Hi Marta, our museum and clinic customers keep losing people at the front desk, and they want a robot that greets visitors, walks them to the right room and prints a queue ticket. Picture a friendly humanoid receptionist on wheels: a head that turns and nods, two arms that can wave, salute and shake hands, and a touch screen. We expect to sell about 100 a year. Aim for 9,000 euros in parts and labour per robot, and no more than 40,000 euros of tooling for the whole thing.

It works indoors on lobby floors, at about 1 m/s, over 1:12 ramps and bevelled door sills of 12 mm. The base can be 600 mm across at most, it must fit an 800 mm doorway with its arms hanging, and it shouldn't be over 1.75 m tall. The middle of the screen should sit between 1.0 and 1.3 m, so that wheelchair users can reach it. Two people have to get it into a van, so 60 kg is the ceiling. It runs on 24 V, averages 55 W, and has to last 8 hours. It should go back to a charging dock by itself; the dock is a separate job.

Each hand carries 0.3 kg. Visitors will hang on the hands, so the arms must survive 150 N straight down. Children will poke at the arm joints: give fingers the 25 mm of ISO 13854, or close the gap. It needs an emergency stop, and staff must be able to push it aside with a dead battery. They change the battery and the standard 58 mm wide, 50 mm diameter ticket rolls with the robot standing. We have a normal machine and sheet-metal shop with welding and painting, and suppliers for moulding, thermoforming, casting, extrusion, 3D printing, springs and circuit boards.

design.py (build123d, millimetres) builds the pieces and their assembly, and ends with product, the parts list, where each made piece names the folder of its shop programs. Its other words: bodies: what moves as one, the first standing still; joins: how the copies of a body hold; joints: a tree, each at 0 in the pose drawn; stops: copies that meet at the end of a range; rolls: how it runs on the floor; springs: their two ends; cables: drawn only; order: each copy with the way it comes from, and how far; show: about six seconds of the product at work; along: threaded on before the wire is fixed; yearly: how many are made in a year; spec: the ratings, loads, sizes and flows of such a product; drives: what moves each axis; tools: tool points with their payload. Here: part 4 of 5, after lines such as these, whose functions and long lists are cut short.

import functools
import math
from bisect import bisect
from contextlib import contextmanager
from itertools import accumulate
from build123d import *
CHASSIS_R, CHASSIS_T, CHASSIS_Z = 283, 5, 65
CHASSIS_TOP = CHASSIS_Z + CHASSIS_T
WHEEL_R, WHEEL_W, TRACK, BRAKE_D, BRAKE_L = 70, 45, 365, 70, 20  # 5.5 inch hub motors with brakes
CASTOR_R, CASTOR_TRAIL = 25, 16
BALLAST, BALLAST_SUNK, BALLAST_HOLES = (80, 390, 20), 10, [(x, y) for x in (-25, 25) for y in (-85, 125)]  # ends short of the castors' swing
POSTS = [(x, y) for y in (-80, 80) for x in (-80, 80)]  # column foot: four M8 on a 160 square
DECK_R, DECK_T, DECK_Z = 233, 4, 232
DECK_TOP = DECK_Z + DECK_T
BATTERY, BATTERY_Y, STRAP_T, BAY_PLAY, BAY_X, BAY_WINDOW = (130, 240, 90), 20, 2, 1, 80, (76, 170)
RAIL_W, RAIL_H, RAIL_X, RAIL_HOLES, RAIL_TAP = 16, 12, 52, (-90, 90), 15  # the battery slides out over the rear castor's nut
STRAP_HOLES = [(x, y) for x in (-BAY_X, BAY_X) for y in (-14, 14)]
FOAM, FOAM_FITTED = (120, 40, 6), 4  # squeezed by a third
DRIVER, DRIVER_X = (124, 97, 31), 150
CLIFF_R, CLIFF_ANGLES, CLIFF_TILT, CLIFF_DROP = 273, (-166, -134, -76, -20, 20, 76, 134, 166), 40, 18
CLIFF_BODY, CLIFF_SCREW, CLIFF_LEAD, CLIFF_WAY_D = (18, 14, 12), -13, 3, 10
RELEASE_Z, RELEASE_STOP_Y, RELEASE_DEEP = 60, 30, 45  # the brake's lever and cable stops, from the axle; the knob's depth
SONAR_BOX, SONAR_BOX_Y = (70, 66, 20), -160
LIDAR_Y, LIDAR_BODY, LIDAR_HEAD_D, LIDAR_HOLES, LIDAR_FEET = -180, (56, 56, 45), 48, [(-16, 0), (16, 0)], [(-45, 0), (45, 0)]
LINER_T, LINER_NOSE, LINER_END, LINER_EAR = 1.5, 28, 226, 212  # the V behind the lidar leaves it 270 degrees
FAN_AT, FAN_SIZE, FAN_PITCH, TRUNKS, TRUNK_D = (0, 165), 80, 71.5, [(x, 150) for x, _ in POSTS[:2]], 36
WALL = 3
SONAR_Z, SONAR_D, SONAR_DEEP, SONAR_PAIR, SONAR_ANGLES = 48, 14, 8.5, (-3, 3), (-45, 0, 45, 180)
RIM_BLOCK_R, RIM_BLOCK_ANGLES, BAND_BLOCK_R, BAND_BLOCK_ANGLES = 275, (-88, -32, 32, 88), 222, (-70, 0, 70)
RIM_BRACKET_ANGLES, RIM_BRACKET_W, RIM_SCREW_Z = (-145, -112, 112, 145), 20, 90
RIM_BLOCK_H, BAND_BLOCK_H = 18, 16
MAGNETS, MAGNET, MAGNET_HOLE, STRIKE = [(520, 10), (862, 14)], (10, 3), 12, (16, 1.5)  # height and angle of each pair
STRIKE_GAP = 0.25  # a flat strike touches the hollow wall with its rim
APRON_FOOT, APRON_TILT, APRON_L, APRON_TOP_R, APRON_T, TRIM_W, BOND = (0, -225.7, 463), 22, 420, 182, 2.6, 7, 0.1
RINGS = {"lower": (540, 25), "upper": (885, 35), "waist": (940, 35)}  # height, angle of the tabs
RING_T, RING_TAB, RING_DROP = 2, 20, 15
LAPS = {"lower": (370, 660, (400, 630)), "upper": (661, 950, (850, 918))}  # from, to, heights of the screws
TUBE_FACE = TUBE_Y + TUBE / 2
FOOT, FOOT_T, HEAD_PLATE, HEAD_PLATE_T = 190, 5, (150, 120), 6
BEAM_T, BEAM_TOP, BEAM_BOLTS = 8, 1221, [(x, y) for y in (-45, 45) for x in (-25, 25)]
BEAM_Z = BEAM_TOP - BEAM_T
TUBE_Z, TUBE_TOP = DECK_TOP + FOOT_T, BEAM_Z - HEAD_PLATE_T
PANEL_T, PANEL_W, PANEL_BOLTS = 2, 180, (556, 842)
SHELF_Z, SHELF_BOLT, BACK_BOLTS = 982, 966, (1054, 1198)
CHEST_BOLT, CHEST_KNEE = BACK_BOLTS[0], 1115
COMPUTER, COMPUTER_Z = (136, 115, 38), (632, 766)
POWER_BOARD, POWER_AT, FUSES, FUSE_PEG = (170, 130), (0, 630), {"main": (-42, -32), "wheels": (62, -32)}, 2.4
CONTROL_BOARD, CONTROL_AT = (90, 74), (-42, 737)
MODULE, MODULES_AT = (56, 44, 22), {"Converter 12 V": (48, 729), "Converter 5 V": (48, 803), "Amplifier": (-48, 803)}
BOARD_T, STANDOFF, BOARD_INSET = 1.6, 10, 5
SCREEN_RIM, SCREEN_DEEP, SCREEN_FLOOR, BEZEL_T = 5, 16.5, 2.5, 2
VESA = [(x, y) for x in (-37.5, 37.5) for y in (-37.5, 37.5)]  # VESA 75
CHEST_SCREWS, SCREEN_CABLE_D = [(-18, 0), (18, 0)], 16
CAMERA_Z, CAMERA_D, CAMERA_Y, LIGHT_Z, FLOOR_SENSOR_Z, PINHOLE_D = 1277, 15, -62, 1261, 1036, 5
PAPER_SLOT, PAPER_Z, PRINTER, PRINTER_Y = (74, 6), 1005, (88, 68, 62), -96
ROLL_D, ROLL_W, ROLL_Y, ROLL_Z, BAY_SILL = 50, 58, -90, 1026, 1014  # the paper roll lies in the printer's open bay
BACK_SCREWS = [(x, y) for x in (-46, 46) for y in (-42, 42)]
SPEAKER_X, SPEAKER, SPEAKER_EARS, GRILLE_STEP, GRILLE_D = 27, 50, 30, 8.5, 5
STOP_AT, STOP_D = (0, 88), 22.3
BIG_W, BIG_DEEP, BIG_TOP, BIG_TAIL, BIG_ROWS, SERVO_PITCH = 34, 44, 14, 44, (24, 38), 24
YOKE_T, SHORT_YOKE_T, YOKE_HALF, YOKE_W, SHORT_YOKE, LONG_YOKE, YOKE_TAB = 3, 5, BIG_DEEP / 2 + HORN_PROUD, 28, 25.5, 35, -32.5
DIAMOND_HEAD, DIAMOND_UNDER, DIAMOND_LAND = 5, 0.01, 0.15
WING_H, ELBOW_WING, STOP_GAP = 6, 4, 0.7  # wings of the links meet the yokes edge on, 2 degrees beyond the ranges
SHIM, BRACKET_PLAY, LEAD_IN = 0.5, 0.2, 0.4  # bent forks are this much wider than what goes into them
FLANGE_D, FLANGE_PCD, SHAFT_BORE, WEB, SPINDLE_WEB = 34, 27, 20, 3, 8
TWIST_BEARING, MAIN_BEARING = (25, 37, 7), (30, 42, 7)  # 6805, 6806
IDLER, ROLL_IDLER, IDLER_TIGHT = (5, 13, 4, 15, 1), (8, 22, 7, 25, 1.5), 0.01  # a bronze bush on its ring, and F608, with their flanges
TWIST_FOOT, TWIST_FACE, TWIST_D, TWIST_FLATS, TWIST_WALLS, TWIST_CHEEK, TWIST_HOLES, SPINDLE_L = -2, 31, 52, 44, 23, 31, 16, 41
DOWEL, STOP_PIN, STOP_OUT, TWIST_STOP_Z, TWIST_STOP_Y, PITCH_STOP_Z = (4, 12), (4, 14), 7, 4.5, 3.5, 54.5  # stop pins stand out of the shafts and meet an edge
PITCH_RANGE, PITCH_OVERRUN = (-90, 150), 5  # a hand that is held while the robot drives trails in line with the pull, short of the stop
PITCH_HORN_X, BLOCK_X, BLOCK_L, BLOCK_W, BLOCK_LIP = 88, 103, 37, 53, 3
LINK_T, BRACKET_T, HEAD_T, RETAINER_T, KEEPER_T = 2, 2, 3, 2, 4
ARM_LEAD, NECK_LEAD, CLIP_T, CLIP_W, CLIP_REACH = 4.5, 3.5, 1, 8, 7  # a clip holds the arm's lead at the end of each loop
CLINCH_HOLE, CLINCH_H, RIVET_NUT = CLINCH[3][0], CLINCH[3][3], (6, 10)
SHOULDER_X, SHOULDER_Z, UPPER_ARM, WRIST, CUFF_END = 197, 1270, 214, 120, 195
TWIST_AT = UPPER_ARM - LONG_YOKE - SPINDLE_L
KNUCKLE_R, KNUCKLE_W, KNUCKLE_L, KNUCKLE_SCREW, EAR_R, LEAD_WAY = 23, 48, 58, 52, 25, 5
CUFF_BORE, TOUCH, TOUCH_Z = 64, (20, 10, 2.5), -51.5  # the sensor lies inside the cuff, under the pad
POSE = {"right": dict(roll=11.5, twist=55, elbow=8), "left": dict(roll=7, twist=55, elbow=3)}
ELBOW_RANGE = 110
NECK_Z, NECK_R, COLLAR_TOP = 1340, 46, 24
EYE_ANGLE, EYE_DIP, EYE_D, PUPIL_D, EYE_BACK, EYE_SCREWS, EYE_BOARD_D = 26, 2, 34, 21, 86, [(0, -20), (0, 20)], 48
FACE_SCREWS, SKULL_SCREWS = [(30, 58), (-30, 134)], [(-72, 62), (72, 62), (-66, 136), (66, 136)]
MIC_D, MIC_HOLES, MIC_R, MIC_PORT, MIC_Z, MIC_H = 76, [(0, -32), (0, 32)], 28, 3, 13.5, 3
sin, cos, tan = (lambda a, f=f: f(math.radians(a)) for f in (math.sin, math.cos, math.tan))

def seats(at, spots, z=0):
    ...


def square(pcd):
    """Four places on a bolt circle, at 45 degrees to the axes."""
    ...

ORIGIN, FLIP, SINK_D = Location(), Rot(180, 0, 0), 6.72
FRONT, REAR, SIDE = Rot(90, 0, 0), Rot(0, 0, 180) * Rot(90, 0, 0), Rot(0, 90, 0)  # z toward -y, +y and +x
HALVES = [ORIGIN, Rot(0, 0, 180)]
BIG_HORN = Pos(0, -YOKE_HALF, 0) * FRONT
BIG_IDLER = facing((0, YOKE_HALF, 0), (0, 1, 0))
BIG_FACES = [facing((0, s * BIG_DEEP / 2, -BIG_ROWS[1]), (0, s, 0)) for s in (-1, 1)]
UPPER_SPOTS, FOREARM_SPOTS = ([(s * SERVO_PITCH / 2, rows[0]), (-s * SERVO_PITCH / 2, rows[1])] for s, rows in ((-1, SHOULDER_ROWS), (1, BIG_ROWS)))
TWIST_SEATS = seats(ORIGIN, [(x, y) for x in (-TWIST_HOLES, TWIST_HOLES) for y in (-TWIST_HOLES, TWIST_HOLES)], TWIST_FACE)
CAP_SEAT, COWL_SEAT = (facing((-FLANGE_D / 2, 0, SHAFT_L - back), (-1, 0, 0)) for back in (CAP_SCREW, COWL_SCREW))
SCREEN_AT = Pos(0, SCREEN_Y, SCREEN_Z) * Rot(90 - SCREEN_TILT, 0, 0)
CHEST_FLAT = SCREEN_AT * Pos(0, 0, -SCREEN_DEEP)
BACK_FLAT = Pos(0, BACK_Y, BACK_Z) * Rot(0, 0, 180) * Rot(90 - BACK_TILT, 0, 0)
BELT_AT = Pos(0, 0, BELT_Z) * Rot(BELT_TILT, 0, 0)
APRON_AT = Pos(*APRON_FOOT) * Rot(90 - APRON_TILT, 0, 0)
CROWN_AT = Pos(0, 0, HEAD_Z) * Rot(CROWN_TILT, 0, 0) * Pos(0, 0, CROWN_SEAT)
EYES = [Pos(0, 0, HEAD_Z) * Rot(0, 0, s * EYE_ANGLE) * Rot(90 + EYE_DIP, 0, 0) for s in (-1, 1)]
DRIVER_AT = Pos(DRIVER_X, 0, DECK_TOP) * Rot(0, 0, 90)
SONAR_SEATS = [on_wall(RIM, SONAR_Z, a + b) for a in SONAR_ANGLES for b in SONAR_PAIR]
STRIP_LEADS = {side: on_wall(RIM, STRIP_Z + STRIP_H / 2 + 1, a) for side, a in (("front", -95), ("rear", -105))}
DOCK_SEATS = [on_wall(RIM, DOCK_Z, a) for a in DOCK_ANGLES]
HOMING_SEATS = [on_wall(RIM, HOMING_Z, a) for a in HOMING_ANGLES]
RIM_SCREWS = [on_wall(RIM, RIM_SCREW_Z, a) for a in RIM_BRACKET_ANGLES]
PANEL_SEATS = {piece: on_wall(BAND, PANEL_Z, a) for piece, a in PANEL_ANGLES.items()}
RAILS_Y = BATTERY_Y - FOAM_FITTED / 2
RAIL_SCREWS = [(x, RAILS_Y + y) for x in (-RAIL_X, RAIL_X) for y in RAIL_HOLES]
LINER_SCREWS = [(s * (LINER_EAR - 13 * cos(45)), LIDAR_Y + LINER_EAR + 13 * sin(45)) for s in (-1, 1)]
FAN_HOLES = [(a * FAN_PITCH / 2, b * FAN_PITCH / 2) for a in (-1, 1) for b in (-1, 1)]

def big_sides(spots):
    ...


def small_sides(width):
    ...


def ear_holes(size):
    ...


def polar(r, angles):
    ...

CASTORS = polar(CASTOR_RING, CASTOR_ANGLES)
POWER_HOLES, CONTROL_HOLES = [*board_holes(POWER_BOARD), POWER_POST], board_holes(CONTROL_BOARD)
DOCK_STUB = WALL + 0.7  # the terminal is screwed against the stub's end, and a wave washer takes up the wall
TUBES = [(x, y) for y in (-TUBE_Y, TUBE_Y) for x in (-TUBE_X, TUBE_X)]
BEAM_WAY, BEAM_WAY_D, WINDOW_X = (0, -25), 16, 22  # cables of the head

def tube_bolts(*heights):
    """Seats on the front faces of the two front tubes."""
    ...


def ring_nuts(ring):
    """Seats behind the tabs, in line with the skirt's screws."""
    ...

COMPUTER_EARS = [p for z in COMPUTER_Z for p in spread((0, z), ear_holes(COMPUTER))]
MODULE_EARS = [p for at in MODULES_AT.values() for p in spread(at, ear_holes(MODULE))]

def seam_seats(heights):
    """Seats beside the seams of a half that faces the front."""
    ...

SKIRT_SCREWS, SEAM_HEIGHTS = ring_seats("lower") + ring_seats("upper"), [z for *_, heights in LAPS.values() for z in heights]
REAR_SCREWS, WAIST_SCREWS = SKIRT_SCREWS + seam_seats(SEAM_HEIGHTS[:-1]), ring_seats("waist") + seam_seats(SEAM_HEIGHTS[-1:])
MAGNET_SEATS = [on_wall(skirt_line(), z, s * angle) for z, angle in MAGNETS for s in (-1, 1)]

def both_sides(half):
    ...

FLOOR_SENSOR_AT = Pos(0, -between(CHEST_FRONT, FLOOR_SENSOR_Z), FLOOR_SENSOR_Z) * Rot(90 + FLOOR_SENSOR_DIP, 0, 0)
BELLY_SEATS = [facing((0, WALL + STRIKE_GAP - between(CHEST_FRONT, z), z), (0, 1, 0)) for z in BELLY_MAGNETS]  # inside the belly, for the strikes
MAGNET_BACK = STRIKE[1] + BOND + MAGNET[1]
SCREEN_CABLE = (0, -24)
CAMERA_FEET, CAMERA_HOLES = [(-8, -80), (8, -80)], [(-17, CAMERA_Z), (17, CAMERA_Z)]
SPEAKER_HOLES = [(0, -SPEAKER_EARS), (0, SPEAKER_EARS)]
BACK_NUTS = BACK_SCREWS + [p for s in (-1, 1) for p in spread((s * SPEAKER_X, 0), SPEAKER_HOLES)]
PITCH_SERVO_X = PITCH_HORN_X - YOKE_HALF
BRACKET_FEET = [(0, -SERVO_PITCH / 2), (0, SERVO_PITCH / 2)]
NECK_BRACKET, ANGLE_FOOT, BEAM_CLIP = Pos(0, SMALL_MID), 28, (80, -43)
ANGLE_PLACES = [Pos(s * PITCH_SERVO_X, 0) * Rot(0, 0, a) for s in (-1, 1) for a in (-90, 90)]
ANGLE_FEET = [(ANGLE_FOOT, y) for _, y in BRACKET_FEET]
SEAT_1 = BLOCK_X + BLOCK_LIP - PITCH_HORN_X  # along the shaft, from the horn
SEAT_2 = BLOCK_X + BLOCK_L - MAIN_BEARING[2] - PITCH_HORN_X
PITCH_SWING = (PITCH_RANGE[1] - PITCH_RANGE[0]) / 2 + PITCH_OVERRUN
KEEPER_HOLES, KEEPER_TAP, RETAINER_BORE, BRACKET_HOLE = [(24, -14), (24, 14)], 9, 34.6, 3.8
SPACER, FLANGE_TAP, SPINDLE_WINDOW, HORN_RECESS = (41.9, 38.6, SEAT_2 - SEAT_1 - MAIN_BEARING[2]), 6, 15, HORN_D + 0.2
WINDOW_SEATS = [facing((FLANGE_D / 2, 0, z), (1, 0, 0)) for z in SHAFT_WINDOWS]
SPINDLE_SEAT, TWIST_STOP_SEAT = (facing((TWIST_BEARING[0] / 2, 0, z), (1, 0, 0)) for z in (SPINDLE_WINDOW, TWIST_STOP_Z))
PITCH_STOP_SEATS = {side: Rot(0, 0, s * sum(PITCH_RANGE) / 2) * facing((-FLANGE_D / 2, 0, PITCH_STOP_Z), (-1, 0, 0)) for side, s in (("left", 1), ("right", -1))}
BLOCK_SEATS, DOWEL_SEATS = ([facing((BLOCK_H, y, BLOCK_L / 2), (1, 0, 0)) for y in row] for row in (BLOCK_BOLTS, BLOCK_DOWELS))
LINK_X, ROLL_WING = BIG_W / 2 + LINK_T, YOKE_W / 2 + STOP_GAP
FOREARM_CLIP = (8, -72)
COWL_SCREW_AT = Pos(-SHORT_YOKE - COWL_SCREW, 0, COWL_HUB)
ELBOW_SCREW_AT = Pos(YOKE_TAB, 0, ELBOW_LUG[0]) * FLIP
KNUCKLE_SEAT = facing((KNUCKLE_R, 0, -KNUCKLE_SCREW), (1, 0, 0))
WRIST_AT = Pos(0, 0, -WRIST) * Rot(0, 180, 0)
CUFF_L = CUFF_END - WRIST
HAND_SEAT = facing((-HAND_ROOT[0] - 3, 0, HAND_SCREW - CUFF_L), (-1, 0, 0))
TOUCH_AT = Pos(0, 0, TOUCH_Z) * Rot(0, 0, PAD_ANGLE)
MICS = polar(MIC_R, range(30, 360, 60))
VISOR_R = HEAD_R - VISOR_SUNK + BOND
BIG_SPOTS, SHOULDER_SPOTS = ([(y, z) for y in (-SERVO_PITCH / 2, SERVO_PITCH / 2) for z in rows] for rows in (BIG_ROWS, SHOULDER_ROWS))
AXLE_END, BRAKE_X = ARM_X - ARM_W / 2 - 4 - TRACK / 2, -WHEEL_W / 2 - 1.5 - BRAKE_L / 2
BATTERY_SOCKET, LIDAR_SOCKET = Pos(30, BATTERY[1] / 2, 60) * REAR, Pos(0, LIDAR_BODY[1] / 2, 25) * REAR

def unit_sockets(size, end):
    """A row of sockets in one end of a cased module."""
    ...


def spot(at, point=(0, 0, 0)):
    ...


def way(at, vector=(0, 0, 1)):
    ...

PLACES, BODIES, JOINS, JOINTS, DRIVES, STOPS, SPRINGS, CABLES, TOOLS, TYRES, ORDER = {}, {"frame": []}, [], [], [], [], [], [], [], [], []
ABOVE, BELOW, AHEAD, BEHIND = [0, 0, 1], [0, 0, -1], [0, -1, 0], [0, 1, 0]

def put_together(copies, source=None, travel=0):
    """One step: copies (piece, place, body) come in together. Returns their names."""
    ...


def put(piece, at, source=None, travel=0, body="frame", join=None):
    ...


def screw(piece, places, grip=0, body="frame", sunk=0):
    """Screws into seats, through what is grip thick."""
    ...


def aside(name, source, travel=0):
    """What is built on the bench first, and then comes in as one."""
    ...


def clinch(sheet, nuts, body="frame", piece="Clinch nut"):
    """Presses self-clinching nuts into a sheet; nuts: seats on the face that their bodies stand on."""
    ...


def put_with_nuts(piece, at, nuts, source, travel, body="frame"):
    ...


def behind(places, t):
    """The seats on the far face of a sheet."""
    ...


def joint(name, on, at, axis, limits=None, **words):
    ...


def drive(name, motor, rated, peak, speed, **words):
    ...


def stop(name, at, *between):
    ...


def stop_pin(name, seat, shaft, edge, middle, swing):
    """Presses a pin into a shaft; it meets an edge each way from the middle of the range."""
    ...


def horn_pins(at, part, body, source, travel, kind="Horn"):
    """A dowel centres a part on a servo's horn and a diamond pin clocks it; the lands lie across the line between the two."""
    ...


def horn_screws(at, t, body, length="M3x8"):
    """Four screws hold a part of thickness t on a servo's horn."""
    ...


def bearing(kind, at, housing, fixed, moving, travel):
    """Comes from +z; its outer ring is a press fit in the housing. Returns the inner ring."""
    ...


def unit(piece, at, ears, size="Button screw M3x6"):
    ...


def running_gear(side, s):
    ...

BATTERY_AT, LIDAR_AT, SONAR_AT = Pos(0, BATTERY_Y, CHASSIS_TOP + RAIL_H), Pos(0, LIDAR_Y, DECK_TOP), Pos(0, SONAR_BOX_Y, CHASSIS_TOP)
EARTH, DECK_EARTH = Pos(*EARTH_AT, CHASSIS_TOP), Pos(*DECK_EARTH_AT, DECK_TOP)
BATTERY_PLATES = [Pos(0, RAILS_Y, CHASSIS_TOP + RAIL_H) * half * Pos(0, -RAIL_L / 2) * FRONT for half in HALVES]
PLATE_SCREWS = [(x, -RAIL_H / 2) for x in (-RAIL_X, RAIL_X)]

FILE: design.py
def base():
    clinch(put("Chassis plate", Pos(0, 0, CHASSIS_Z)), seats(ORIGIN, CASTORS, CHASSIS_TOP), piece="Castor nut")
    for k, (x, y) in enumerate(CASTORS, 1):
        at, axle = Pos(x, y), Pos(x, y + CASTOR_TRAIL, CASTOR_R) * SIDE
        put_together([("Castor stem", at, "frame"), ("Castor fork", at, f"castor {k}"), ("Castor wheel", axle, f"castor wheel {k}")], BELOW, 25)
        joint(f"castor {k}", "frame", Pos(x, y, CHASSIS_Z - 9), (0, 0, 1))
        joint(f"castor wheel {k}", f"castor {k}", axle, (0, 0, 1))
        TYRES.append([f"castor wheel {k}", f"Castor wheel-{k}"])
    for angle in CLIFF_ANGLES:
        at = Rot(0, 0, angle) * Pos(0, -CLIFF_R, CHASSIS_Z)
        put("Cliff holder", at, BELOW, 20)
        put("Cliff sensor", at * Pos(0, 0, -CLIFF_DROP), BELOW, 20)
        screw("Button screw M3x25", [at * Pos(CLIFF_SCREW, 0) * FLIP], CLIFF_DROP + 2)
    put("Earth lug", EARTH, ABOVE, 10)
    screw("Cap screw M5x8", [EARTH], 1)
    put("Ballast bar", Pos(0, 0, CHASSIS_Z), BELOW, 10)
    screw("Cap screw M5x16", [Pos(x, y, CHASSIS_Z) * FLIP for x, y in BALLAST_HOLES], BALLAST[2] - BALLAST_SUNK, sunk=BALLAST_SUNK)
    running_gear("left", 1)
    running_gear("right", -1)
    put_together([("Battery rail", Pos(x, RAILS_Y, CHASSIS_TOP), "frame") for x in (-RAIL_X, RAIL_X)], ABOVE, 10)
    screw("Cap screw M5x12", behind(seats(ORIGIN, RAIL_SCREWS, CHASSIS_Z), 0))
    with aside("front battery plate", AHEAD, 10):
        plate = put("Battery plate", BATTERY_PLATES[0])
        put("Battery foam", BATTERY_PLATES[0] * Pos(0, FOAM[1] / 2 + 1), BEHIND, 10, join=(plate, "glue"))
    screw("Cap screw M5x16", seats(BATTERY_PLATES[0], PLATE_SCREWS), STRAP_T)
    bay = Pos(0, BATTERY_Y, CHASSIS_TOP)
    put("Battery strap", bay, ABOVE, 20)
    screw("Cap screw M5x8", seats(bay, STRAP_HOLES), STRAP_T)
    unit("Sonar module", SONAR_AT, ear_holes(SONAR_BOX))
    for angle, seat in zip(RIM_BRACKET_ANGLES, RIM_SCREWS):
        put_with_nuts("Rim bracket", Rot(0, 0, angle) * Pos(0, 0, CHASSIS_TOP), behind([seat], WALL + RIM_BRACKET_W ** 2 / 8 / RIM_BLOCK_R + BRACKET_T), ABOVE, 10)
    screw("Button screw M4x6", seats(ORIGIN, polar(RIM_BLOCK_R, RIM_BRACKET_ANGLES), CHASSIS_TOP), BRACKET_T)
    put_together([("Deck post", Pos(x, y, CHASSIS_TOP), "frame") for x, y in POSTS], ABOVE, 100)
    screw("Cap screw M8x20", [Pos(x, y, CHASSIS_TOP) * FLIP for x, y in POSTS], CHASSIS_T)
    top, lidar = Pos(0, 0, DECK_TOP), LIDAR_AT
    with aside("deck", ABOVE, 40):
        deck = put("Deck", Pos(0, 0, DECK_Z))
        for at in seats(top, TRUNKS):
            put("Deck grommet", at, ABOVE, 8, join=(deck, "press"))
        put("Ring terminal", DECK_EARTH, ABOVE, 10)
        screw("Button screw M3x6", [DECK_EARTH], 1)
        put_with_nuts("Recess liner", Pos(0, 0, DECK_Z), behind(seats(ORIGIN, LINER_SCREWS, DECK_Z), LINER_T), BELOW, 10)
        screw("Button screw M3x8", seats(top, LINER_SCREWS))
        unit("Wheel driver", DRIVER_AT, ear_holes(DRIVER), "Button screw M4x6")
        put("Lidar", lidar, ABOVE, 30)
        put("Lidar bracket", lidar, ABOVE, 55)
        screw("Button screw M3x6", seats(lidar, LIDAR_FEET) + seats(lidar, LIDAR_HOLES, LIDAR_BODY[2] + 1), BRACKET_T)
        put("Fan", top * Pos(*FAN_AT), ABOVE, 20)
        screw("Cap screw M4x20", seats(top * Pos(*FAN_AT), FAN_HOLES[::3]), 15)
    *rings, waist = (z - RING_DROP for z, _ in RINGS.values())
    with aside("column", ABOVE, 60):
        foot = put("Column foot", top)
        tubes = put_together([("Column tube", Pos(x, y, TUBE_Z) * Rot(0, 0, 180 * (y > 0)), "frame") for x, y in TUBES], ABOVE, 10)
        plate = put("Column top", Pos(0, 0, TUBE_TOP), ABOVE, 10)
        JOINS.extend([tube, end, "weld"] for tube in tubes for end in (foot, plate))  # MIG fillets, in a jig
        for half, pair, heights in zip(HALVES, (tubes[:2], tubes[:1:-1]), ((SHELF_BOLT, CHEST_BOLT), (waist, *BACK_BOLTS))):
            nuts = [half * at * Pos(0, 0, -RIVET_NUT[1]) for at in tube_bolts(*rings, *PANEL_BOLTS, *heights)]
            JOINS.extend([nut, pair[k % 2], "crimp"] for k, nut in enumerate(put_together([("Rivet nut", at, "frame") for at in nuts], way(half, AHEAD), 14)))
    screw("Cap screw M8x20", seats(top, POSTS), FOOT_T)


FRONT_TRAY, REAR_TRAY = Pos(0, -TUBE_FACE) * FRONT, Pos(0, TUBE_FACE) * REAR
COMPUTERS = [FRONT_TRAY * Pos(0, z, PANEL_T) for z in COMPUTER_Z]
MODULES = {piece: REAR_TRAY * Pos(*at, PANEL_T) for piece, at in MODULES_AT.items()}
POWER, CONTROL = (REAR_TRAY * Pos(*at, STANDOFF) for at in (POWER_AT, CONTROL_AT))


def equipment():
    for ring, (z, _) in RINGS.items():
        for half in HALVES[ring == "waist":]:
            put_with_nuts(f"{ring.capitalize()} ring", half * Pos(0, 0, z), [half * at for at in ring_nuts(ring)], way(half, AHEAD), 200)
            screw("Button screw M4x12", [half * at for at in tube_bolts(z - RING_DROP)], RING_T)
    with aside("computers", AHEAD, 200):
        clinch(put("Computer tray", FRONT_TRAY), behind(seats(FRONT_TRAY, COMPUTER_EARS), 0))
        for piece, at in zip(("Navigation computer", "Interaction computer"), COMPUTERS):
            unit(piece, at, ear_holes(COMPUTER))
    with aside("power", BEHIND, 200):
        plate = put("Power tray", REAR_TRAY)
        clinch(plate, behind(seats(REAR_TRAY, MODULE_EARS), 0))
        for piece, at, spots in (("Power board", POWER, POWER_HOLES), ("Controller board", CONTROL, CONTROL_HOLES)):
            JOINS.extend([post, plate, "press"] for post in put_together([("Standoff", seat, "frame") for seat in seats(at, spots, -STANDOFF)], AHEAD, 15))
            put(piece, at, BEHIND, 20)
            screw("Button screw M3x6", seats(at, spots), BOARD_T)
        for piece, at in MODULES.items():
            unit(piece, at, ear_holes(MODULE))
    screw("Button screw M4x12", [half * at for half in HALVES for at in tube_bolts(*PANEL_BOLTS)], PANEL_T)
    put_with_nuts("Printer shelf", ORIGIN, behind(seats(PRINTER_AT, ear_holes(PRINTER)), BRACKET_T), AHEAD, 200)
    screw("Button screw M4x12", tube_bolts(SHELF_BOLT), BRACKET_T)
    put("Magnet", BELLY_SEATS[0] * Pos(0, 0, MAGNET_BACK) * FLIP, AHEAD, 10, join=("Printer shelf-1", "glue"))


def upper_covers():
    """They go on last, and so come off with the robot standing whole."""
    for piece, half in zip(("Lower band", "Rear band"), HALVES):
        blocks = [half * Rot(0, 0, a) * Pos(0, -BAND_BLOCK_R, DECK_TOP) for a in BAND_BLOCK_ANGLES]
        with aside(piece.lower(), way(half, AHEAD), 250):
            band = put(piece, ORIGIN)
            for at in blocks:
                put("Band block", at, way(at, (0, 1, 0)), 30, join=(band, "glue"))
            for part, at in PANEL_SEATS.items() if piece == "Rear band" else ():
                put(part, at, way(at), RELEASE_DEEP + 5)
                put("Panel nut", at * Pos(0, 0, -WALL - 0.2) * FLIP, way(at * FLIP), RELEASE_DEEP + 5)
        screw("Cap screw M4x20", blocks, BAND_BLOCK_H)
    with aside("front skirt", AHEAD, 280):
        front = put("Front skirt", ORIGIN)
        for name, (*_, heights) in LAPS.items():
            for k, half in enumerate(HALVES):
                with aside(f"{name} lap {k + 1}", way(half, (-1, 0, 0)), 20):
                    lap = put(f"{name.capitalize()} lap", half, join=(front, "glue"))
                    for at in (HALVES[1] * seat * Pos(0, 0, -WALL - 2 * BOND) for seat in seam_seats(heights)[k::2]):
                        put("Insert", at, way(at), 8, join=(lap, "press"))
        for at in behind(MAGNET_SEATS, WALL + STRIKE_GAP):
            put("Magnet strike", at, way(at), 10, join=(front, "glue"))
        put("Apron trim", APRON_AT, AHEAD, 230, join=(front, "glue"))
        put("Belt", BELT_AT, ABOVE, 80, join=(front, "glue"))
    screw("Sunk screw M3x8", SKIRT_SCREWS)
    with aside("waist", BEHIND, 160):
        panel = put("Waist panel", HALVES[1])
        put("Rear belt", BELT_AT, ABOVE, 90, join=(panel, "glue"))
    screw("Sunk screw M3x8", [HALVES[1] * at for at in WAIST_SCREWS])
    with aside("back", BEHIND, 150):
        back = put("Back shell", HALVES[1])
        for piece, s in (("Left lap", 1), ("Right lap", -1)):
            put(piece, ORIGIN, [-s, 0, 0], 20, join=(back, "glue"))
        put("Stop button", STOP, way(STOP), 45)
        put("Stop button nut", BACK_FLAT * Pos(*STOP_AT, -WALL) * FLIP, way(STOP * FLIP), 45)
    screw("Sunk screw M3x8", seats(BACK_FLAT, BACK_SCREWS))
    put("Rear skirt", HALVES[1], BEHIND, 280)
    screw("Sunk screw M3x8", [HALVES[1] * at for at in REAR_SCREWS])
    put("Paper roll", Pos(-ROLL_W / 2, ROLL_Y, ROLL_Z) * SIDE, [[0, 0, 14], [0, -100, 0]], join=("Printer-1", "rests"))
    with aside("belly", AHEAD, 170):
        belly = put("Belly panel", ORIGIN)
        put("Floor sensor", FLOOR_SENSOR_AT, way(FLOOR_SENSOR_AT * FLIP), 15, join=(belly, "glue"))
        for k, at in enumerate(BELLY_SEATS, 1):
            JOINS.append([f"Magnet-{k}", put("Magnet strike", at, BEHIND, 10, join=(belly, "glue")), "magnet"])
    with aside("apron", way(Rot(-12, 0, 0), AHEAD), 220):  # four magnets hold it; 25 N at the notch in its foot peel it off
        apron = put("Apron", APRON_AT)
        for k, at in enumerate(MAGNET_SEATS, 1):
            magnet = put("Magnet", at * Pos(0, 0, MAGNET[1] - WALL - STRIKE_GAP + 0.1) * FLIP, way(at * FLIP), 10, join=(apron, "glue"))
            JOINS.append([magnet, f"Magnet strike-{k}", "magnet"])


def base_cover(rim, top, strip, sonars):
    rim = put(rim, ORIGIN)
    put(top, ORIGIN, BELOW, 190, join=(rim, "glue"))
    put(strip, ORIGIN, ABOVE, 160, join=(rim, "glue"))
    for at in sonars:
        put("Sonar head", at, way(at), 20, join=(rim, "glue"))
    return rim


def base_covers():
    """The battery slides in from behind, and is plugged in before the rear cover goes on."""
    blocks = [Rot(0, 0, a) * Pos(0, -RIM_BLOCK_R, CHASSIS_TOP) for a in RIM_BLOCK_ANGLES]
    with aside("front base cover", AHEAD, 350):
        rim = base_cover("Base rim", "Base top", "Light strip", SONAR_SEATS[:-2])
        for at in blocks:
            put("Rim block", at, way(at, (0, 1, 0)), 30, join=(rim, "glue"))
    screw("Tapping screw 4.2", [at * FLIP for at in blocks], CHASSIS_T)
    put("Battery", BATTERY_AT, BEHIND, 380)
    put("Battery plate", BATTERY_PLATES[1], [[0, 20, 20], [0, 110, 0]])
    screw("Cap screw M5x16", seats(BATTERY_PLATES[1], PLATE_SCREWS), STRAP_T)
    with aside("rear base cover", BEHIND, 270):
        rim = base_cover("Rear rim", "Rear top", "Rear light strip", SONAR_SEATS[-2:])
        for at in HOMING_SEATS:
            put("Dock receiver", at, way(at), 20, join=(rim, "glue"))
        for at in DOCK_SEATS:
            end = at * Pos(0, 0, -DOCK_STUB) * FLIP
            put("Dock contact", at, way(at), 10)
            put("Dock washer", end * Pos(0, 0, -0.5), way(end), 10)
            put("Ring terminal", end, way(end), 10)
            screw("Button screw M3x6", [end], 1)
    screw("Sunk screw M3x8", RIM_SCREWS)


def twist_unit(name, parent, at, angle, source, travel, retainer=True):
    """Housing, bearings, servo and spindle; at: the horn's face, z toward the spindle's flange."""
    output, tip, r = at * Rot(0, 0, angle - 90), TWIST_BEARING[0] / 2 + STOP_OUT - STOP_PIN[0] / 10, STOP_PIN[0] / 2
    with aside(f"{name} unit", source, travel):
        housing = put("Twist housing", at, body=parent)
        put("Foot bush", at * Pos(0, 0, TWIST_FOOT), way(at), 40, parent, (housing, "press"))
        with aside(f"{name} spindle", way(at), 40):
            spindle = put("Spindle", output, body=name)
            horn_pins(output, spindle, name, way(at * FLIP), 10)  # pressed while the bare spindle stands on its flange
            JOINS.append([spindle, bearing("Twist", at * Pos(0, 0, TWIST_FACE) * FLIP, housing, parent, name, 38), "press"])
            put("Spindle circlip", output * Pos(0, 0, TWIST_FACE - TWIST_BEARING[2] - 1.2), way(at * FLIP), 30, name)
        stop_pin(name, output * TWIST_STOP_SEAT, spindle, housing, abs(angle), 90 + math.degrees(math.asin(TWIST_STOP_Y / math.hypot(tip, r)) - math.atan2(r, tip)))
        if retainer:
            put("Twist retainer", at, way(at), 15, parent)
            screw("Button screw M3x6", [at * seat for seat in TWIST_SEATS], RETAINER_T, parent)
        motor = put_together([("Twist servo", at, parent), ("Twist servo horn", output, name)], way(at * FLIP), 30)
        horn_screws(output, SPINDLE_WEB, name, "M3x12")
        put("Spindle grommet", output * SPINDLE_SEAT * Pos(0, 0, -5.3), way(output * SPINDLE_SEAT), 20, name, (spindle, "press"))
    screw("Button screw M3x12", [at * seat for seat in small_sides(BIG_W)], LINK_T + BRACKET_PLAY / 2 * (parent == "frame"), parent)
    drive(name, motor, 1.7, 4.2, 60 if name == "neck yaw" else 90)


# A yoke's reach, its thickness, its screws, its kind of pins, and the name, size and screw of its idler bearing
YOKES = {"Short yoke": (SHORT_YOKE, SHORT_YOKE_T, "M3x10", "Shoulder", "Roll", ROLL_IDLER, "M8x16"), "Long yoke": (LONG_YOKE, YOKE_T, "M3x8", "Yoke", "Idler", IDLER, "M5x10")}
OVERRUN = math.degrees(STOP_GAP / LINK_X)


def fit_yoke(piece, at, body):
    reach, t, length, *_ = YOKES[piece]
    with aside(f"{body} yoke", way(at * FLIP), 60):
        name = put(piece, at, body=body)
        if piece == "Long yoke":
            put("Yoke grommet", at * Pos(0, 0, reach), way(at), 6, body, (name, "press"))
    screw(f"Button screw {length}", seats(at * Pos(0, 0, reach) * FLIP, square(FLANGE_PCD)), t, body)
    return name


def close_hinge(name, parent, fork, fork_at, case_at):
    """Screws the yoke to the horn, and hangs its other leg on the idler bearing; the shim takes up the fork's play."""
    _, t, length, pins, kind, idler, bolt = YOKES[fork.rpartition("-")[0]]
    horn_pins(fork_at * BIG_HORN, fork, parent, way(fork_at * BIG_HORN), t + 7, pins)
    horn_screws(fork_at * BIG_HORN, t, parent, length)
    put(f"{kind} shim", case_at * BIG_IDLER, way(case_at * BIG_IDLER), 10, name)
    bearing(kind, fork_at * BIG_IDLER * Pos(0, 0, SHIM), fork, parent, name, 10)
    screw(f"Button screw {bolt}", [case_at * BIG_IDLER], SHIM + idler[2], name)


def links(pieces, at, body, screws, nuts=((), ())):
    """The plates at -x and at +x, each with its nuts. Returns their names."""
    names = []
    for s, piece, own in zip((-1, 1), pieces, nuts):
        with aside(f"{body} link {len(names) + 1}", way(at, (s, 0, 0)), 10):
            names.append(put(piece, at * Pos(s * (BIG_W + LINK_T) / 2 - LINK_T / 2, 0) * Location(Plane.YZ), body=body))
            clinch(names[-1], own, body)
    screw("Button screw M3x8", [at * seat for seat in screws], LINK_T, body)
    return names


def lead_clip(at, body="frame", length="M3x6"):
    put("Lead clip", at, way(at), 10, body)
    screw(f"Button screw {length}", [at], CLIP_T, body)


UPPER_CLIP_AT, FOREARM_CLIP_AT = (Location(Plane((-LINK_X, y, z), x_dir=(0, 0, -1), z_dir=(-1, 0, 0))) for y, z in ((UPPER_SPOTS[1][0], -UPPER_SPOTS[1][1]), FOREARM_CLIP))
SIDES = {"left": ORIGIN, "right": Rot(0, 0, 180)}
YAW, HEAD = Pos(0, 0, NECK_Z - LONG_YOKE - SPINDLE_L), Pos(0, 0, NECK_Z)
NOD = HEAD * Rot(0, 0, 90) * FLIP
PITCH_SERVO, PITCH_SHAFT = Pos(PITCH_SERVO_X, 0, SHOULDER_Z) * Rot(0, 0, 90), Pos(PITCH_HORN_X, 0, SHOULDER_Z) * SIDE

def shoulders():
    beam_top = Pos(0, 0, BEAM_TOP)
    with aside("shoulders", ABOVE, 30):
        beam = put("Shoulder beam", Pos(0, 0, BEAM_Z))
        put("Beam grommet", beam_top * Pos(*BEAM_WAY), ABOVE, 18, join=(beam, "press"))
        for piece, at, feet in (("Servo bracket", NECK_BRACKET, BRACKET_FEET), *(("Servo angle", at, ANGLE_FEET) for at in ANGLE_PLACES)):
            put(piece, beam_top * at, ABOVE, 40)
            screw("Button screw M4x8", seats(beam_top * at, feet), BRACKET_T)
        for at in seats(beam_top, both_sides([BEAM_CLIP])):
            lead_clip(at)
        twist_unit("neck yaw", "frame", YAW, 0, ABOVE, 40)
        for side, half in SIDES.items():
            name, shaft_at, block_at = f"{side} shoulder pitch", half * PITCH_SHAFT, half * Pos(BLOCK_X, 0, SHOULDER_Z) * SIDE
            with aside(f"{side} shoulder", ABOVE, 80):
                housing = put("Shoulder housing", block_at)
                pins = [(piece, block_at * Pos(at.position) * Pos(DIAMOND_HEAD, 0) * Rot(0, -90, 0), "frame") for piece, at in zip(("Dowel", "Diamond pin"), DOWEL_SEATS)]
                JOINS.extend([pin, housing, "press"] for pin in put_together(pins, BELOW, 12))
                with aside(f"{side} shoulder shaft", way(shaft_at), 57):  # the circlip is spread in the open
                    shaft = put("Shoulder shaft", shaft_at, body=name)
                    horn_pins(shaft_at, shaft, name, way(shaft_at * FLIP), 10)  # pressed while the bare shaft stands on its flange
                    rings = [bearing("Shoulder", shaft_at * Pos(0, 0, SEAT_2 + MAIN_BEARING[2]) * FLIP, housing, "frame", name, 57)]
                    put("Bearing spacer", shaft_at * Pos(0, 0, SEAT_1 + MAIN_BEARING[2]), way(shaft_at * FLIP), 50)
                    rings += [bearing("Shoulder", shaft_at * Pos(0, 0, SEAT_1 + MAIN_BEARING[2]) * FLIP, housing, "frame", name, 30)]
                    JOINS.extend([shaft, ring, "press"] for ring in rings)
                    put("Shaft circlip", shaft_at * Pos(0, 0, SEAT_1 - 1.5), way(shaft_at * FLIP), 22, name)
                keeper = put("Shoulder keeper", block_at * Pos(0, 0, BLOCK_L), way(block_at), 35)
                screw("Button screw M3x12", seats(block_at, KEEPER_HOLES, BLOCK_L), KEEPER_T)
                stop_pin(name, shaft_at * PITCH_STOP_SEATS[side], shaft, keeper, sum(PITCH_RANGE) / 2, PITCH_SWING)
            screw("Cap screw M5x16", [block_at * at for at in BLOCK_SEATS], BEAM_T)
            onto_pins = [way(shaft_at, (0, 0, -DIAMOND_HEAD - 1)), [0, 0, 110]]  # lowered beside the pins, then pushed onto them
            motor = put_together([("Shoulder servo", half * PITCH_SERVO, "frame"), ("Shoulder servo horn", shaft_at, name)], onto_pins)
            horn_screws(shaft_at, WEB, name)
            screw("Button screw M3x8", [half * PITCH_SERVO * at for at in big_sides(SHOULDER_SPOTS[::2])], BRACKET_T + BRACKET_PLAY / 2)
            for at in WINDOW_SEATS:
                put("Shaft grommet", shaft_at * at * Pos(0, 0, (SHAFT_BORE - FLANGE_D) / 2 - 0.5), way(shaft_at * at), 10, name, (shaft, "press"))
            joint(name, "frame", Pos((half * Pos(BLOCK_X + BLOCK_L / 2, 0, SHOULDER_Z)).position), (-1, 0, 0), PITCH_RANGE)
            drive(name, motor, 4.7, 9.7, 60)
    with aside("chest bracket", AHEAD, 120):
        bracket = put("Chest bracket", ORIGIN)
        clinch(bracket, behind(seats(CHEST_FLAT, CHEST_SCREWS), WALL + BRACKET_T) + behind(seats(beam_top, CAMERA_FEET), 0))
        at = CHEST_FLAT * Pos(*SCREEN_CABLE, -WALL - BRACKET_T) * FLIP
        put("Screen grommet", at, way(at), 6, join=(bracket, "press"))
    screw("Cap screw M6x16", seats(beam_top, BEAM_BOLTS[:2], BRACKET_T) + seats(beam_top, BEAM_BOLTS[2:]))
    screw("Button screw M4x12", tube_bolts(CHEST_BOLT), BRACKET_T)
    joint("neck yaw", "frame", YAW * Pos(0, 0, 20), (0, 0, 1), (-60, 60))
    fork = fit_yoke("Long yoke", NOD, "neck yaw")
    motor = put_together([("Hinge servo", NOD, "neck pitch"), ("Hinge servo horn", NOD * BIG_HORN, "neck yaw")], ABOVE, 40)
    close_hinge("neck pitch", "neck yaw", fork, NOD, NOD)
    joint("neck pitch", "neck yaw", HEAD, (1, 0, 0), (-20, 20))
    drive("neck pitch", motor, 2, 4.5, 45)


def arm_places(side):
    """Shoulder, upper arm, elbow, forearm and hand, each with z up its limb."""
    s, pose = 1 if side == "left" else -1, POSE[side]
    crook = 180 + s * (90 - pose["twist"])
    shoulder = SIDES[side] * Pos(SHOULDER_X, 0, SHOULDER_Z)
    upper = shoulder * Rot(0, -pose["roll"], 0)
    elbow = upper * Pos(0, 0, -UPPER_ARM) * Rot(0, 0, crook)
    fore = elbow * Rot(0, -pose["elbow"], 0)
    return shoulder, upper, elbow, fore, fore * Pos(0, 0, -WRIST) * Rot(0, 0, -crook)


def arm(side):
    s, pose = 1 if side == "left" else -1, POSE[side]
    pitch, roll, twist, bend, wrist = (f"{side} {n}" for n in ("shoulder pitch", "shoulder roll", "arm twist", "elbow", "wrist"))
    shoulder, upper, elbow, fore, cuff = arm_places(side)
    fork_at, down = shoulder * Rot(0, -90, 0), way(upper * FLIP)
    fork = fit_yoke("Short yoke", fork_at, pitch)
    with aside(f"{side} upper arm frame", way(shoulder, (1, 0, 0)), 40):
        motor = put_together([("Shoulder servo", upper, roll), ("Shoulder servo horn", fork_at * BIG_HORN, pitch)])
        first, _, *outer = big_sides(UPPER_SPOTS)  # the clip shares the inner link's lower screw
        plates = links(["Upper link"] * 2, upper, roll, [first, *outer])
        lead_clip(upper * UPPER_CLIP_AT, roll, "M3x8")
    close_hinge(roll, pitch, fork, fork_at, upper)
    for plate, end in zip(plates, (-OVERRUN, 90 + OVERRUN)):
        stop(roll, end - pose["roll"], plate, fork)
    drive(roll, motor, 4.7, 9.7, 60)  # both ways, the current is limited to what holds the arm and 1 N m more
    twist_unit(twist, roll, upper * Pos(0, 0, -TWIST_AT) * Rot(0, 180, 0), s * pose["twist"], down, 45)
    put("Shoulder cap", shoulder, ABOVE, 45, pitch)
    screw("Button screw M3x8", [SIDES[side] * PITCH_SHAFT * CAP_SEAT], 2.5, pitch)
    shells = []
    for piece, seat in zip(("Shoulder shell A", "Shoulder shell B"), BIG_FACES):
        shells.append(put(piece, upper, way(upper * seat), 45, roll))
        screw("Button screw M3x8", [upper * seat], 3, roll)
    put("Shoulder cowl", shoulder, ABOVE, 45, pitch)
    screw("Button screw M3x10", [shoulder * COWL_SCREW_AT], 0, pitch)
    band = put("Shoulder band", upper, down, 160, roll)
    JOINS.extend([band, shell, "snap"] for shell in shells)
    put("Upper arm cover", elbow, down, 130, twist)
    put("Upper arm band", elbow, down, 55, twist)
    fork = fit_yoke("Long yoke", elbow, twist)
    with aside(f"{side} forearm frame", down, 45):
        motor = put_together([("Hinge servo", fore, bend), ("Hinge servo horn", elbow * BIG_HORN, twist)])
        nuts = behind([fore * FOREARM_CLIP_AT], LINK_T), behind([fore * KNUCKLE_SEAT], KNUCKLE_R - BIG_W / 2)
        rear, _ = links(["Elbow link", "Forearm link"], fore, bend, big_sides(FOREARM_SPOTS), nuts)
        lead_clip(fore * FOREARM_CLIP_AT, bend)
        put("Knuckle", fore, way(fore), 80, bend)
        screw("Sunk screw M3x8", [fore * KNUCKLE_SEAT], 0, bend)
    close_hinge(bend, twist, fork, elbow, fore)
    stop(bend, -OVERRUN - pose["elbow"], rear, fork)
    drive(bend, motor, 2, 4.5, 90)  # both ways, the current is limited to the rated torque: 60 N on a finger
    put("Elbow cover", elbow, down, 155, twist)
    screw("Tapping screw 2.9", [elbow * ELBOW_SCREW_AT], 0, twist, 70)
    twist_unit(wrist, bend, fore * WRIST_AT, -s * pose["twist"], way(fore * FLIP), 45, retainer=False)
    with aside(f"{side} forearm cover", way(fore * FLIP), 150):
        cover = put("Forearm cover", fore, body=bend)
        put("Forearm band", fore, way(fore), 70, bend, (cover, "glue"))
    from_outside = [way(fore * FLIP, (0, 0, 30)), [s * 120, 0, 0]]  # the base lies in line below them
    put_together([("Button screw M3x8", fore * WRIST_AT * at * Pos(0, 0, 3), bend) for at in TWIST_SEATS], from_outside)
    back = put("Cuff", cuff, way(cuff * FLIP), 40, wrist)
    screw("Button screw M3x8", seats(cuff * Pos(0, 0, -SPINDLE_L) * FLIP, square(FLANGE_PCD)), 3, wrist)
    if side == "right":
        put("Touch sensor", cuff * TOUCH_AT, [way(cuff * TOUCH_AT, (1 - CUFF_BORE / 2, 0, 0)), way(cuff, (0, 0, -40))], body=wrist, join=(back, "glue"))
        put("Wrist pad", cuff, way(cuff * TOUCH_AT, (1, 0, 0)), 15, wrist, (back, "glue"))
    hand = put(f"{side.capitalize()} hand", cuff * Pos(0, 0, -CUFF_L) * SIDES[side], way(cuff * FLIP), 20, wrist)
    screw("Tapping screw 2.9", [cuff * HAND_SEAT], 0, wrist, 20)
    joint(roll, pitch, shoulder, (0, -1, 0), (-pose["roll"], 90 - pose["roll"]), after={pitch: 45})  # in to plumb only when raised; hanging, the cuff meets the skirt first
    joint(twist, roll, upper * Pos(0, 0, -TWIST_AT - 20), (0, 0, s), (pose["twist"] - 90, pose["twist"] + 90))
    joint(bend, twist, elbow, (0, -1, 0), (-pose["elbow"], ELBOW_RANGE - pose["elbow"]), after={twist: pose["twist"]})  # with the crook turned forward
    joint(wrist, bend, fore * Pos(0, 0, -WRIST - 20), (0, 0, -s), (pose["twist"] - 90, pose["twist"] + 90))
    TOOLS.append({"on": hand, "at": spot(cuff, (0, 0, -CUFF_L - 35)), "payload_kg": 0.3})


CAMERA_AT, PRINTER_AT = Pos(0, CAMERA_Y, CAMERA_Z) * FRONT, Pos(0, PRINTER_Y, SHELF_Z)
SPEAKERS = [BACK_FLAT * Pos(s * SPEAKER_X, 0, -WALL - BRACKET_T) * FLIP for s in (-1, 1)]
STOP = BACK_FLAT * Pos(*STOP_AT, 0.2)  # the shell is formed a little thick here


def chest():
    put("Printer", PRINTER_AT, AHEAD, 90)
    screw("Button screw M3x6", seats(PRINTER_AT, ear_holes(PRINTER)), 2)
    put_with_nuts("Camera bracket", ORIGIN, behind(seats(Pos(0, CAMERA_Y) * FRONT, CAMERA_HOLES), BRACKET_T), AHEAD, 60)
    screw("Button screw M3x6", seats(ORIGIN, CAMERA_FEET, BEAM_TOP + BRACKET_T), BRACKET_T)
    unit("Camera", CAMERA_AT, [(x, 0) for x, _ in CAMERA_HOLES])
    put("Collar", HEAD, ABOVE, 70)
    with aside("chest", AHEAD, 170):
        shell = put("Chest shell", ORIGIN)
        with aside("chest lip", BEHIND, 30):
            lip = put("Chest lip", ORIGIN, join=(shell, "glue"))
            put("Magnet", BELLY_SEATS[1] * Pos(0, 0, MAGNET_BACK) * FLIP, AHEAD, 10, join=(lip, "glue"))
    screw("Sunk screw M3x8", seats(CHEST_FLAT, CHEST_SCREWS))
    with aside("screen", way(SCREEN_AT), 30):
        put("Screen housing", SCREEN_AT)
        display = put("Display", CHEST_FLAT * Pos(0, 0, SCREEN_FLOOR), way(SCREEN_AT), 20)
        put("Screen bezel", SCREEN_AT * Pos(0, 0, -BEZEL_T), way(SCREEN_AT), 10, join=(display, "glue"))
    screw("Button screw M4x12", seats(CHEST_FLAT * FLIP, VESA), WALL + BRACKET_T)
    with aside("speakers", BEHIND, 100):
        clinch(put("Back bracket", ORIGIN), behind(seats(BACK_FLAT, BACK_NUTS), WALL + BRACKET_T))
        for at in SPEAKERS:
            put("Speaker", at, way(at), 70)
            screw("Button screw M3x6", seats(at, SPEAKER_HOLES), 4)
    screw("Button screw M4x12", [HALVES[1] * at for at in tube_bolts(*BACK_BOLTS)], BRACKET_T)


MICS_AT = HEAD * CROWN_AT * Pos(0, 0, MIC_Z)


def head():
    body = "neck pitch"
    for half in HALVES:
        put("Head bracket", HEAD * half, way(half, AHEAD), 50, body)
    screw("Button screw M3x8", [NOD * at for at in big_sides(BIG_SPOTS[1::2])], HEAD_T, body)
    with aside("face", AHEAD, 110):
        face = put("Face shell", HEAD, body=body)
        put("Visor", HEAD, AHEAD, 75, body, (face, "glue"))
        for k, eye in enumerate(EYES, 1):
            at = HEAD * eye
            with aside(f"eye {k}", way(at * FLIP), 30):
                ring = put("Eye ring", at, body=body)
                put("Pupil", at * Pos(0, 0, VISOR_R - 0.8), way(at), 8, body, (ring, "glue"))
                put("Eye board", at * Pos(0, 0, EYE_BACK - BOARD_T), way(at * FLIP), 8, body)
                screw("Tapping screw 2.2", seats(at * Pos(0, 0, EYE_BACK) * FLIP, EYE_SCREWS), BOARD_T, body)
            JOINS.append([ring, face, "glue"])
        with aside("crown", way(CROWN_AT), 20):
            put("Crown", HEAD * CROWN_AT, body=body, join=(face, "glue"))
            with aside("microphones", way(MICS_AT * FLIP), 25):
                array = put("Microphone array", MICS_AT, body=body)
                seals = put_together([("Microphone seal", at, body) for at in seats(MICS_AT, MICS, BOARD_T + MIC_H)], way(MICS_AT), 5)
                JOINS.extend([seal, array, "glue"] for seal in seals)
            screw("Tapping screw 2.2", seats(MICS_AT * FLIP, MIC_HOLES), 0, body)
    screw("Tapping screw 2.9", seats(HEAD * REAR, [(-x, z) for x, z in FACE_SCREWS], -BIG_W / 2) + seats(HEAD * REAR, FACE_SCREWS, BIG_W / 2 + HEAD_T), 0, body)
    put("Skull shell", HEAD, BEHIND, 110, body)
    screw("Tapping screw 2.9", seats(HEAD * REAR, SKULL_SCREWS), 3, body)


base()
equipment()
shoulders()
arm("left")
arm("right")
chest()
head()
upper_covers()
base_covers()

# ================================================================ cables
# 24 V, battery: a 40 A fuse in the pack and one on the power board, 6 mm2 wires; minus is tied to chassis and deck. The controller gives peak current to the wheels or to the arms, never both: 39 A at most.
# Charging, 5 A, behind a 7.5 A fuse: the dock's contacts and the socket have a plug and diodes each, so that neither makes the other live. The controller senses both and the pack's voltage,
#   and keeps the brakes on while the socket is above 20 V; 1 kilohm on each input bleeds off the diodes' leakage.
# 24 V run: both break contacts of the stop button lie in a latch that only the reset button sets. It feeds the coils of two 40 A relays in series, and the two wheel brakes (0.4 A each).
#   The controller senses the latch and both contacts. It closes the second relay to precharge the drives, through 15 ohm and a 0.3 A resettable fuse; if they are up within 0.5 s it closes
#   the first and releases the brakes, and if not, or at any fault, it opens both. At a stop the brakes close (0.4 m from 1.1 m/s), and the second relay shorts the drives through 1 ohm,
#   so that a raised arm sinks slowly against its own motors. The release knob opens both brakes by Bowden cables, with or without power; its break contact is in series with the stop button's.
# 24 V drives: wheel driver (24 A peak, 25 A fuse, 4 mm2) and its two motors with their Hall sensors (1.5 mm2); one four-wire bus (24 V and RS-485) for each arm (five servos with their encoders and,
#   on the right, the touch sensor; 5 A rated, 10 A peak, 10 A fuse, 0.75 mm2) and for the neck (two servos; 1.5 A rated, 3 A peak, 3 A fuse, 0.34 mm2).
# 24 V services, behind a 5 A fuse and the power switch: the two converters.
# 12 V, 6 A: both computers, display, printer, amplifier; the lidar through the navigation computer.
# 5 V, 5 A: controller board, and from it fan, light strips, eyes, cliff sensors, dock receivers and the sonar module, which fires one pair of heads at a time.
#   Camera and microphones take 5 V from the interaction computer's USB, the floor sensor from the navigation computer's.
# The battery, the wheel driver, the dock, the strips and the fan have single wires; each other line is a whole lead with all its cores. Where several end at one socket they are a branched harness
RED, DARK, LIGHT = "red rubber", "black rubber", "grey rubber"
PLUG_H = BOARD_T + 9


def on(body, at, *points):
    return [(body, (at * Pos(*point)).position) for point in points]


def via(*points):
    return on("frame", ORIGIN, *points)


def leave(socket, out, body="frame"):
    return on(body, socket, (0, 0, 0), (0, 0, out))


def enter(socket, out, body="frame"):
    return leave(socket, out, body)[::-1]


def cable(d, finish, *runs):
    """Straight from corner to corner, and round each at three and a half diameters."""
    bodies, points = zip(*(corner for run in runs for corner in run))
    ways = [(b - a).normalized() for a, b in zip(points, points[1:])]
    backs = [0, *(d * max(3.5 * tan(a.get_angle(b) / 2), 1) for a, b in zip(ways, ways[1:])), 0]
    through = []
    for k, heading in enumerate(ways):
        length, both = (points[k + 1] - points[k]).length, backs[k] + backs[k + 1]
        stations = [(k, backs[k]), (k + 1, length - backs[k + 1])] if length > both + 3 else [(k + (k == len(ways) - 1), length * backs[k] / both)]
        through += [[bodies[i], [round(v, 2) for v in points[k] + heading * s], [round(v, 3) for v in heading]] for i, s in stations]
    CABLES.append({"d": d, "finish": finish, "through": through})


def through_spindle(at, angle, body, r, x=0, z=-1):
    """From r beside a twist unit, in at the spindle's window and to the middle of its bore."""
    return on(body, at * Rot(0, 0, angle), (x, -r, SPINDLE_WINDOW + z), (x, 1, SPINDLE_WINDOW + z))


def trunk(s, dx, dy, top=270):
    """From the base up through the deck, on the left for s = 1."""
    x, y = TRUNKS[s > 0]
    return via((x + s * dx, y + dy, 188), (x + s * dx, y + dy, top))


def rise(x, y, top=576):
    """Up through the lower ring."""
    return via((x, y, 480), (x, y, top))


def supply_cables(power, control):
    driver, knob = [DRIVER_AT * at for at in unit_sockets(DRIVER, 1)], PANEL_SEATS["Release knob"] * Pos(0, 0, -RELEASE_DEEP) * Rot(0, 0, 180) * FLIP
    for finish, s in ((RED, 1), (DARK, -1)):
        cable(5.5, finish, leave(BATTERY_AT * BATTERY_SOCKET * Pos(3.6 * s, 0), 42), trunk(1, -3.6 * s, 10), rise(92, 118 - 3 * s), enter(power["battery"] * Pos(-3.6 * s, 0), 45 - 3 * s))
        cable(4.8, finish, leave(driver[3] * Pos(2.4 * s, 0), 40), via((120, 102 + 3 * s, 330)), rise(-100, 115 + 3 * s), enter(power["wheels"] * Pos(3.6 * s, 0), 42 + 3 * s))
        cable(3, finish, on("frame", DOCK_SEATS[s < 0], (0, 5, -DOCK_STUB - 1), (0, 5, -30)), trunk(1, -12, 2 * s), rise(80 + 2 * s, 100), enter(power["dock"] * Pos(0, 2 * s), 27))
    cable(5.5, DARK, leave(BATTERY_AT * BATTERY_SOCKET * Pos(-3.6, 0), 26), enter(EARTH * Pos(0, -5, 1), 40))
    cable(3.5, DARK, leave(EARTH * Pos(0, 5, 1), 60), trunk(1, 10, 7, 275), enter(DECK_EARTH * Pos(5, 0, 1), 38))
    cable(4, LIGHT, leave(driver[2], 30), via((140, 92, 340)), rise(104, 104, 640), enter(control["wheels"], 36))
    for side, s, socket in (("left", 1, driver[1]), ("right", -1, driver[0])):
        hub = Pos(s * TRACK / 2, 0, WHEEL_R)
        axle, brake = (on(f"{side} swing arm", hub * Pos(s * x, y, z), (0, 0, 0), (s * dx, 0, dz)) for x, y, z, dx, dz in ((AXLE_END, 0, 2, -13, 13), (BRAKE_X - 6, -14, 32, 0, 74)))
        cable(7, DARK, axle, via((s * 95, 6, 180), (s * 99, 100, 180)), trunk(s, 8, -3, 305), via((socket.position.X, 115, 305)), enter(socket, 53))
        cable(4, RED, brake, trunk(s, -1, -11), rise(s * 16, 136), enter(power["brakes"] * Pos(-4 * s, 0), 50))
        lever = hub * Pos(s * BRAKE_X, 0, RELEASE_Z)  # the Bowden cable's sheath ends on the stop, and its wire on the lever
        cable(4, LIGHT, leave(knob * Pos(3 * s, 0), 80), via((-20 + s * 25, 104, 360)), trunk(s, 0, 2, 360)[::-1], via((s * 110, 150, 130)), enter(lever * Pos(0, RELEASE_STOP_Y) * REAR, 80, f"{side} swing arm"))
        cable(1.5, "steel", leave(lever * Pos(0, 4) * REAR, RELEASE_STOP_Y - 7, f"{side} swing arm"))
    cable(3, DARK, leave(knob * Pos(0, 4), 16), via((-62, 170, 340)), rise(32, 148), enter(power["stop"], 64))
    for piece, deep, d, plug, x in (("Charge socket", 16, 5, "socket", 24), ("Power switch", 30, 4, "switch", 0), ("Reset button", 30, 4, "reset", 8)):
        cable(d, DARK, leave(PANEL_SEATS[piece] * Pos(0, 0, -deep) * FLIP, 18), via((PANEL_SEATS[piece].position.X * 0.7, 178, 340)), rise(x, 148), enter(power[plug], 60))


def sensor_cables(control, navigation):
    for finish, x in ((RED, 0.8), (DARK, -0.8)):
        for k, seat in enumerate(STRIP_LEADS.values()):
            inside = seat * Pos(x, 0) * FLIP
            cable(1.5, finish, leave(inside, 7), via((0.93 * inside.position.X, 0.93 * inside.position.Y, 160)), trunk(-1, x - 11, 3 * k), rise(x - 8 - 3 * k, 120, 640), enter(control["lights"] * Pos(x, 0), 43))
        fan = (FAN_AT[0] + x, FAN_AT[1] - 39)
        cable(1.5, finish, via((*fan, DECK_TOP + 15), (*fan, 300)), rise(x, 122, 660), enter(control["fan"] * Pos(x, 0), 47))
    for s in (-1, 1):
        front, side, quarter, rear = (Rot(0, 0, s * a) * Pos(CLIFF_LEAD, -CLIFF_R, CHASSIS_Z - CLIFF_DROP) for a in CLIFF_ANGLES[4:])
        for far, near in ((front, side), (quarter, rear)):
            cable(2.5, LIGHT, leave(far, 63), enter(near, 63))
        for sensor, up, dx in ((side, 123, 4), (rear, 78, -5)):
            cable(3, LIGHT, leave(sensor, up), trunk(s, dx, -11 if dx > 0 else -4), rise(s * (96 + dx), 96, 640), enter(control["cliffs"] * Pos(-s * (5 + dx), 0), 30))
    for k, seat in enumerate(HOMING_SEATS):
        cable(2.5, LIGHT, leave(seat * Pos(0, 0, -12) * FLIP, 14), trunk(-1, 3 * k - 3, 11), rise(-76 - 3 * k, 110, 640), enter(control["homing"], 34))
    box = {s: [SONAR_AT * at for at in unit_sockets(SONAR_BOX, s)] for s in (-1, 1)}
    over_battery = via((-60, 200, 190), (-60, -112, 190))
    ways = [([], box[-1][0], 34), (via((70, -215, 95)), box[1][1], 42), ([], box[1][0], 34), (over_battery, box[-1][2], 29)]
    for k, seat in enumerate(SONAR_SEATS):  # each head's lead rises between the chassis and the rim
        back, (run, socket, out) = (seat * Pos(0, 0, -SONAR_DEEP - 1.3)).position, ways[k // 2]
        cable(2.5, LIGHT, on("frame", seat, (0, 0, -SONAR_DEEP)), via((back.X, back.Y, 94)), run, enter(socket * Pos(3 * (k % 2) - 1.5, 0, -4), out))
    cable(3.5, LIGHT, leave(box[-1][1] * Pos(0, 0, -4), 24), via((-55, -112, 185), (-55, 110, 185)), trunk(-1, -7, 7), rise(-84, 104, 640), enter(control["sonars"], 38))
    cable(4, LIGHT, leave(LIDAR_AT * LIDAR_SOCKET, 25), via((100, -105, 480)), enter(navigation[1][0], 32))
    # A bight in its lead lets the belly come off far enough to reach its plug
    cable(3, DARK, leave(FLOOR_SENSOR_AT * Pos(-9, 0, -13.5) * Rot(0, -90, 0), 30), via((-85, -100, 1060), (-115, -35, 1060), (-105, -55, 1015), (-80, -70, 1015), (-80, -44, 970), (-112, -44, 860)),
          enter(navigation[-1][3], 60))
